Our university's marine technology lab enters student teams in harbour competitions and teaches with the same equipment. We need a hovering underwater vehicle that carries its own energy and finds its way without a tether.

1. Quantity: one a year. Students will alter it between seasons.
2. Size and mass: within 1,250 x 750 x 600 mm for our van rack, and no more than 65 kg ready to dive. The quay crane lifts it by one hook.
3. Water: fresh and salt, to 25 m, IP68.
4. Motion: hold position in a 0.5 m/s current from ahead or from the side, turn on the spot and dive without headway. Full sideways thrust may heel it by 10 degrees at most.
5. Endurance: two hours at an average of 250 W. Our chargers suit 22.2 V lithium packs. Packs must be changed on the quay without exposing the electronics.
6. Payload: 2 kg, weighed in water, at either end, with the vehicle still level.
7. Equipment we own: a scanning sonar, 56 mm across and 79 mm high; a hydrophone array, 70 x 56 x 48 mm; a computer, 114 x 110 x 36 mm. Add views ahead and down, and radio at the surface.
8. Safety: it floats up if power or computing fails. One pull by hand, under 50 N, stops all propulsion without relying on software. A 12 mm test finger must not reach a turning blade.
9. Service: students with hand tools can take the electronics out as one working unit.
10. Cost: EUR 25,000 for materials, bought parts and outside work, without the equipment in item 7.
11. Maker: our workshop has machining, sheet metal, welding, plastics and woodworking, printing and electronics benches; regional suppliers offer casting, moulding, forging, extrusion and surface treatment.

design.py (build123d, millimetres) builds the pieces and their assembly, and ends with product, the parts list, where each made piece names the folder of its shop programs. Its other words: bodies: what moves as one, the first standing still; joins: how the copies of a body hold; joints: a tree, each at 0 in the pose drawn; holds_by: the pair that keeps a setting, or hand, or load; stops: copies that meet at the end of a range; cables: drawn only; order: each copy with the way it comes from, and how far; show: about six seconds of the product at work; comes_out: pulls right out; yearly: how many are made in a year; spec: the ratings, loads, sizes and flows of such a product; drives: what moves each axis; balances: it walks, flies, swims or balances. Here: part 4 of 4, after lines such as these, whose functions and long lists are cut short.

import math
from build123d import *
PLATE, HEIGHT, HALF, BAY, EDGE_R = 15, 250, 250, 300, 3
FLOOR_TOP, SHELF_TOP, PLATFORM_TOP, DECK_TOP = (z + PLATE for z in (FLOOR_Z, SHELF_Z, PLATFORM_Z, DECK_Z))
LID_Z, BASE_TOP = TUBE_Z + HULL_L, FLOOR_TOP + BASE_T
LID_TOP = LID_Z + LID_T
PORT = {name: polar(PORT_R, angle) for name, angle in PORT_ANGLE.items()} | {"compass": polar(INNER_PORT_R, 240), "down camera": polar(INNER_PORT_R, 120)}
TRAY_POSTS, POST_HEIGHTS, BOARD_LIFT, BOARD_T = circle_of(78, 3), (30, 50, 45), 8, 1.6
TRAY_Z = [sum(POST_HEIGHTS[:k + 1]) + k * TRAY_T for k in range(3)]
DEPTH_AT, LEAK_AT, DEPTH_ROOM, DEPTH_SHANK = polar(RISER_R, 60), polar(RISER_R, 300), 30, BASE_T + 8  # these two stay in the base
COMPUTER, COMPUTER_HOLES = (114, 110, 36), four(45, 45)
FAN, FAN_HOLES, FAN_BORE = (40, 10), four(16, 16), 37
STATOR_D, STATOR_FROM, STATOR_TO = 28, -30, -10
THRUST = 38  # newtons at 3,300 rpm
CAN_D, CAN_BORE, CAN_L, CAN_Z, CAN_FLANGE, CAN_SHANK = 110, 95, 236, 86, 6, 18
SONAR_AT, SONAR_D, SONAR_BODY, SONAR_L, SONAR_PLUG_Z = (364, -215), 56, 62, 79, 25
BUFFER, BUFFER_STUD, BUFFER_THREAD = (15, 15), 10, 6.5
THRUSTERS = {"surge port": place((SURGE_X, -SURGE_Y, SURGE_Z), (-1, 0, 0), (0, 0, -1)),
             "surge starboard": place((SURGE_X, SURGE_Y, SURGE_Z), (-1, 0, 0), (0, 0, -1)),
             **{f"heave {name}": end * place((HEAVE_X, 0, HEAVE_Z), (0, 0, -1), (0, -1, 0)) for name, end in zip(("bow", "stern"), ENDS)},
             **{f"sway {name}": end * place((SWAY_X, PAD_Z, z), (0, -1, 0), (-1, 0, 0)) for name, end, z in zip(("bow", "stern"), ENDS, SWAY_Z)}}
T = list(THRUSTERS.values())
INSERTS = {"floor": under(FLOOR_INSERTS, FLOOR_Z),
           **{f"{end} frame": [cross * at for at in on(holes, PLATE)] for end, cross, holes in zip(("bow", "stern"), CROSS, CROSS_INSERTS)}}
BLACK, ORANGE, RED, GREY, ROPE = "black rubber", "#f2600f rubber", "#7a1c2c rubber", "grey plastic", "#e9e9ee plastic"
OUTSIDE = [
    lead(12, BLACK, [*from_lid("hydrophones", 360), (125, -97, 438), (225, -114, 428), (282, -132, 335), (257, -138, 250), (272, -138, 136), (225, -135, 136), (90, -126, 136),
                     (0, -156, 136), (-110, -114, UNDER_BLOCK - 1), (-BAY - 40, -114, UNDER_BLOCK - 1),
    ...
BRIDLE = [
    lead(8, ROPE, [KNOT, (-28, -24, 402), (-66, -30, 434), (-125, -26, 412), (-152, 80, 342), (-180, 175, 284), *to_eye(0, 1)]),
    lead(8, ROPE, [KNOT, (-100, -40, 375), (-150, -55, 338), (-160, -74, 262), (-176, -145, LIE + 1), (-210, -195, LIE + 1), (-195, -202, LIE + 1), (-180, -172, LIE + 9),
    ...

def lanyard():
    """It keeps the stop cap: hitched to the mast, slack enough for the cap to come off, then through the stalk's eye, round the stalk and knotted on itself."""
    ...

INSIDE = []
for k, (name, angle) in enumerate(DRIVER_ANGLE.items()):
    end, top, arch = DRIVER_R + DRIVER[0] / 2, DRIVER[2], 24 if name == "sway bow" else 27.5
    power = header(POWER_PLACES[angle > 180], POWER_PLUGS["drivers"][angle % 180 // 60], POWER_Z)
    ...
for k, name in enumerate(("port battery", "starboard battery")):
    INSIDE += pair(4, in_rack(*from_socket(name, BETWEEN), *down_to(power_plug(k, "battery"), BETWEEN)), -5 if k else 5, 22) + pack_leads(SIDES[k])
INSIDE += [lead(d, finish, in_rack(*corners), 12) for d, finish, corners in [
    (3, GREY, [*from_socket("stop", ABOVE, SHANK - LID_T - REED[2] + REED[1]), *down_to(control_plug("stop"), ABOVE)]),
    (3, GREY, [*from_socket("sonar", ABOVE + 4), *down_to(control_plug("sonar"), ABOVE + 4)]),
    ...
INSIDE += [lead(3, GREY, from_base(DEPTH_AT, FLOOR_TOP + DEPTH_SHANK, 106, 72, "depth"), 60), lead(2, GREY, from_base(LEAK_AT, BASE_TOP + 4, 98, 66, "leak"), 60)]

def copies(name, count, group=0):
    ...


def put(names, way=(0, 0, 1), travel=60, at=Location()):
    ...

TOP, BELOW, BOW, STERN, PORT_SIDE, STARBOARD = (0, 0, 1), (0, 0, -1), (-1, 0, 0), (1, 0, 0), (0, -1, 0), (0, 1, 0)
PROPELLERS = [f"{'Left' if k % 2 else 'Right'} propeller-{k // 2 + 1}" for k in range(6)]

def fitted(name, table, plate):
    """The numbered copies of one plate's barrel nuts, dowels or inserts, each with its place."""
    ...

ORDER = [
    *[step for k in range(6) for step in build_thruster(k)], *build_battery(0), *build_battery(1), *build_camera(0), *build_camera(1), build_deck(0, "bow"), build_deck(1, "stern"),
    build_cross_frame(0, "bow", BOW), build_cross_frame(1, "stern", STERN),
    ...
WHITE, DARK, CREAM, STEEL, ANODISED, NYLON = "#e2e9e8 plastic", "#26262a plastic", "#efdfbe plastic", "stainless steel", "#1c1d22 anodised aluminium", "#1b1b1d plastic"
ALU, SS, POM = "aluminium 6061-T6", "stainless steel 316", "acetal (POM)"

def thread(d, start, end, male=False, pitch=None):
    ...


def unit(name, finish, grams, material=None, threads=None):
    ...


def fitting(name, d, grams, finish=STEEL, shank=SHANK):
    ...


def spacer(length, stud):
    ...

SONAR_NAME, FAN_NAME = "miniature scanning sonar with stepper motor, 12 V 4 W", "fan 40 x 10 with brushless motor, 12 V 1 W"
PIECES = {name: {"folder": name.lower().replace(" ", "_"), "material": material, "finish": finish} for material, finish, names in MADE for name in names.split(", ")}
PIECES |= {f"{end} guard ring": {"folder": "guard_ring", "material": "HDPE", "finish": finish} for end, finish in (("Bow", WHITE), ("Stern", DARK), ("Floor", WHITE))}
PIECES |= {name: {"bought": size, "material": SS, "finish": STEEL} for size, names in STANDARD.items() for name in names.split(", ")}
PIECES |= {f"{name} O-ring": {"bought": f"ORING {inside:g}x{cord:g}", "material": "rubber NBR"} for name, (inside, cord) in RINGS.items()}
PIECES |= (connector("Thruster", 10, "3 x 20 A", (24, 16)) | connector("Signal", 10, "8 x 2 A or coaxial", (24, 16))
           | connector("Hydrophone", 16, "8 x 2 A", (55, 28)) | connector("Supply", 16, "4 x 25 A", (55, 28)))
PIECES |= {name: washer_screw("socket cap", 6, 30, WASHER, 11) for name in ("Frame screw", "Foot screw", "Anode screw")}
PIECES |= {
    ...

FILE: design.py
    "Network socket": fitting("wet-mate Ethernet bulkhead socket M10 with dummy plug", 10, 45, BLACK), "Vacuum plug": fitting("vacuum test vent M10 with plug", 10, 45, "#8d949b paint"),
    "Pod plug": fitting("blanking plug M10", 10, 20), "Relief plug": fitting("pressure relief vent M16, opening at 0.5 bar", 16, 55, shank=CAN_SHANK),
    "Depth sensor": fitting("depth sensor M10, 10 bar, I2C, 5 V", 10, 35, shank=DEPTH_SHANK), "Reed switch": unit("changeover reed switch, potted, 12 V 0.5 A", DARK, 2),
    "Strip tie": unit("cable tie 4.8 x 300", NYLON, 2, "PA6"), "Trim tie": unit("cable tie 4.8 x 200", NYLON, 1, "PA6"), "Float tie": unit("cable tie 4.8 x 160", NYLON, 1, "PA6"),
    "Motor driver": unit("brushless motor driver 26 V 20 A, reversing, on a cooling plate", "blue plastic", 30), "Leak probe": unit("leak probe, self-adhesive", "white plastic", 1),
    "Upper post": spacer(POST_HEIGHTS[0], 6), "Middle post": spacer(POST_HEIGHTS[1], 12), "Lower post": spacer(POST_HEIGHTS[2], 12),
    "Fan": unit(FAN_NAME, DARK, 10), "Fan rotor": unit(FAN_NAME, DARK, 5), "Network switch": unit("Ethernet switch, 5 ports with power feed, 12 V 1 W", "green plastic", 25),
    "Board spacer": unit("nylon spacer 3.2 x 6 x 8", "white plastic", 0.2, "PA6"), "Module spacer": unit("nylon spacer 3.2 x 6 x 18", "white plastic", 0.4, "PA6"),
    "Computer": unit("compact computer with radio, 12 V 20 W", "#8d949b paint", 550, threads=[thread(4, (*p, 0), (*p, 8)) for p in COMPUTER_HOLES]),
    "Battery pack": unit("lithium polymer battery pack 22.2 V 16 Ah with protection circuit, balance lead, thermistor and 50 A fuse", "#24408e plastic", 1950),
    "Camera module": unit("Ethernet board camera with lens, 12 V 2 W", DARK, 35), "Compass": unit("inertial unit with compass, I2C, 5 V", "orange plastic", 30),
    "Sonar body": unit(SONAR_NAME, "#15171f plastic", 245), "Sonar head": unit(SONAR_NAME, "#181b2a plastic", 80),
    "Hose clamp": unit("worm-drive hose clamp 60 to 80", STEEL, 18, SS),
    "Hydrophones": unit("array of three hydrophones with potted Ethernet digitiser, 12 V 2 W", BLACK, 180),
    "Rubber buffer": unit("rubber buffer 15 x 15, 45 Shore A, stainless M4 stud and nut", BLACK, 7, "rubber CR",
                          [thread(4, (0, 0, BUFFER[1]), (0, 0, BUFFER[1] + BUFFER_STUD), True), thread(4, (0, 0, 0), (0, 0, BUFFER_THREAD))]),
    "Slot nut": unit("T-slot nut M5 for a 5 mm slot", STEEL, 3, SS, [thread(5, (0, 0, 0), (0, 0, -4))]),
    "Antenna": unit("sealed whip antenna 2.4 GHz", BLACK, 30, threads=[thread(8, (0, 0, 0), (0, 0, -PLATE), True)])}

product = {
    "name": "Hovering student AUV",
    "yearly": 1,
    "pieces": PIECES,
    "bodies": {"frame": ["Floor-1"],
               **{f"{name} rotor": [f"Rotor-{k + 1}", f"Motor shaft-{k + 1}", f"Shaft collar-{k + 1}", f"Collar screw-{k + 1}", f"Thrust washer-{k + 1}", PROPELLERS[k],
                                    *copies("Propeller screw", 2, k)] for k, name in enumerate(THRUSTERS)},
               "sonar head": ["Sonar head-1"], "fan rotor": ["Fan rotor-1"],
               "stop cap": ["Stop cap-1", "Stop stalk-1", "Stop magnet-1", "Stop float-1", *copies("Float tie", 2)]},
    "joins": [*[[f"Motor shaft-{n}", f"Rotor-{n}", "press"] for n in range(1, 7)], *[[f"Stator-{n}", f"Bearing tube-{n}", "glue"] for n in range(1, 7)],
              *[[f"Lead potting-{n}", f"Motor base-{n}", "glue"] for n in range(1, 7)],
              *[[name, f"Bearing tube-{k + 1}", "press"] for k in range(6) for name in copies("Bush", 2, k)],
              *[[name, f"Nozzle-{k + 1}", "press"] for k in range(6) for name in copies("Pad insert", 4, k)],
              *[[name, plate, "press"] for owner, plate in zip(INSERTS, ("Floor-1", "Cross frame-1", "Cross frame-2")) for name, at in fitted("Frame insert", INSERTS, owner)],
              *[[f"{kind} block-2", name, "glue"] for kind, end in (("Wide tunnel", "Bow"), ("Tunnel", "Stern")) for name in (f"{kind} block-1", f"{end} block-1")],
              *[[f"Strip tie-{k + 1}", name, "tie"] for k in range(4) for name in (f"Foam strip-{k // 2 + 1}", "Starboard plate-1" if k > 1 else "Port plate-1")],
              ["Trim tie-1", "Trim float-1", "tie"], ["Trim tie-1", "Port plate-1", "tie"], *[[name, "Stop float-1", "tie"] for name in copies("Float tie", 2)],
              ["Stop float-1", "Stop stalk-1", "glue"], ["Stop magnet-1", "Stop stalk-1", "glue"], ["Reed switch-1", "Stop post-1", "glue"], ["Leak probe-1", "Hull base-1", "glue"],
              *[[f"Pack cradle-{2 * n}", f"Battery cap-{2 * n}", "glue"] for n in (1, 2)], *[[f"Pack cradle-{2 * n - 1}", f"Battery pack-{n}", "glue"] for n in (1, 2)],
              ["Camera strap-1", "Camera body-1", "clamp"], ["Mast clamp-1", "Mast-1", "clamp"],
              *[[band, name, "clamp"] for band in copies("Hose clamp", 2) for name in ("Sonar body-1", "Sonar post-1")]],
    "joints": [*[{"name": name, "type": "hinge", "on": "frame", "moves": f"{name} rotor", "at": list((t * Pos(0, 0, STATOR_TO)).position), "axis": put([], TOP, 0, t)["from"]}
                 for name, t in THRUSTERS.items()],
               {"name": "sonar", "type": "hinge", "on": "frame", "moves": "sonar head", "at": [*SONAR_AT, PLATFORM_TOP + SONAR_BODY], "axis": [0, 0, 1]},
               {"name": "fan", "type": "hinge", "on": "frame", "moves": "fan rotor", "at": [0, 0, LID_Z - TRAY_Z[0] + FAN[1] / 2], "axis": [0, 0, 1]},
               # The cap also turns freely on its post
               {"name": "stop", "type": "slide", "on": "frame", "moves": "stop cap", "at": [*PORT["stop"], LID_TOP + 20], "axis": [0, 0, 1], "range": [0, 35],
                "comes_out": True, "holds_by": ["Grip O-ring-1", "Stop cap-1"]}],
    "stops": [{"joint": "stop", "at": 0, "between": ["Stop cap-1", "Stop post-1"]}],
    "drives": [*[{"joint": name, "by": [f"Stator-{k + 1}", f"Rotor-{k + 1}"], "rated": 0.4, "peak": 0.5, "speed": 19800} for k, name in enumerate(THRUSTERS)],
               {"joint": "sonar", "by": ["Sonar body-1", "Sonar head-1"], "rated": 0.02, "peak": 0.03, "speed": 90},
               {"joint": "fan", "by": ["Fan-1", "Fan rotor-1"], "rated": 0.001, "peak": 0.002, "speed": 30000}],
    "balances": True,
    # Rails: 22.2 V (25.2 V full), 45 A from each battery pack through its 50 A fuse, a wet-mate connector and a 12 mm cable to its own power board.
    #   Each battery cable is a star quad, 4 x 4 mm2 with a lay of 80 mm. Opposite cores, and opposite pins of its plugs, carry the same pole,
    #   so that their fields cancel at the compass. Inside hull and housings every plus is twisted with its minus.
    #   Pulling the two plugs switches the vehicle off. The packs are charged ashore at the same sockets, which bring out their cell taps and thermistors.
    #   Switched 22.2 V: four transistors side by side on each board, closed 0.2 s after a 10 ohm resistor has begun to charge the drivers;
    #   then a 20 A fuse and an XT30 lead for each of three motor drivers, one for surge, heave and sway (14.2 A peak each on a full pack).
    #   12 V, 2 A from a converter on each board: board 1 feeds the computer; board 2 the fan, control board, sonar and network switch. 5 V, 0.5 A on the control board.
    #   The controller takes that 5 V through a diode, so that its USB lead cannot feed the board.
    # Thrusters: a three-core 7 mm cable from each driver, by a keyed socket and plug on the lid, to its stator; a pulse lead from the control board to each driver.
    #   At the motor the cable is clamped, and behind the clamp its jacket, cores and soldered joints are potted.
    # Stop: with the cap on, the reed switch feeds RUN to both power boards by the link leads; without it, it grounds RUN, both switches open and the pulses cease.
    #   The control board holds RUN down as well, unless a watchdog hears the controller's heartbeat: 0.22 s after it hangs or dies the drives are cut,
    #   and the vehicle floats up. The controller beats only while the computer's commands are fresh, and cannot pull RUN up.
    #   It reads both switched rails, so that a switch that has failed shut is found.
    # Sensors: depth sensor (I2C), compass (I2C behind a fuse and a buffer that can be shut off), leak probe and sonar (RS-485) on the control board,
    #   which has a USB lead to the computer; cameras, hydrophones and the network socket on the network switch, with 12 V on the spare pairs; the antenna on the computer.
    #   The leads of sonar and network switch carry 12 V and end in JST PH plugs; the 5 V and pulse leads end in JST XH, so that they cannot be swapped with them.
    "cables": OUTSIDE + INSIDE + BRIDLE + [lanyard()],
    "order": ORDER,
    "show": [{"move": {"heave bow": 900, "heave stern": -900, "sonar": 90, "fan": 720}, "seconds": 1.5, "steady": True},
             {"move": {"surge port": 1080, "surge starboard": -1080, "sonar": 210}, "seconds": 1.5, "steady": True},
             {"move": {"sway bow": 720, "sway stern": -720, "sonar": 290}, "seconds": 1, "steady": True},
             {"move": {"surge port": 1800, "surge starboard": -360, "heave bow": 180, "heave stern": -180, "sonar": 360}, "seconds": 1.2, "steady": True},
             {"move": {"stop": 35}, "seconds": 0.8}],
    # It displaces 59.1 litres and floats awash; its centre of buoyancy lies 22 mm plumb above its centre of mass, which rights it.
    # For a payload of 2 kg in water, on shelf or platform, eight trim weights come off at that end, and one of them goes to the other end.
    "spec": {"grams": 58000, "volts": 22.2, "watts": 250, "ip": 68, "run_hours": 2,
             "loads": [{"on": f"Motor base-{k + 1}", "newtons": THRUST, "way": put([], TOP, 0, T[k])["from"]} for k in (0, 2, 4)]},
}
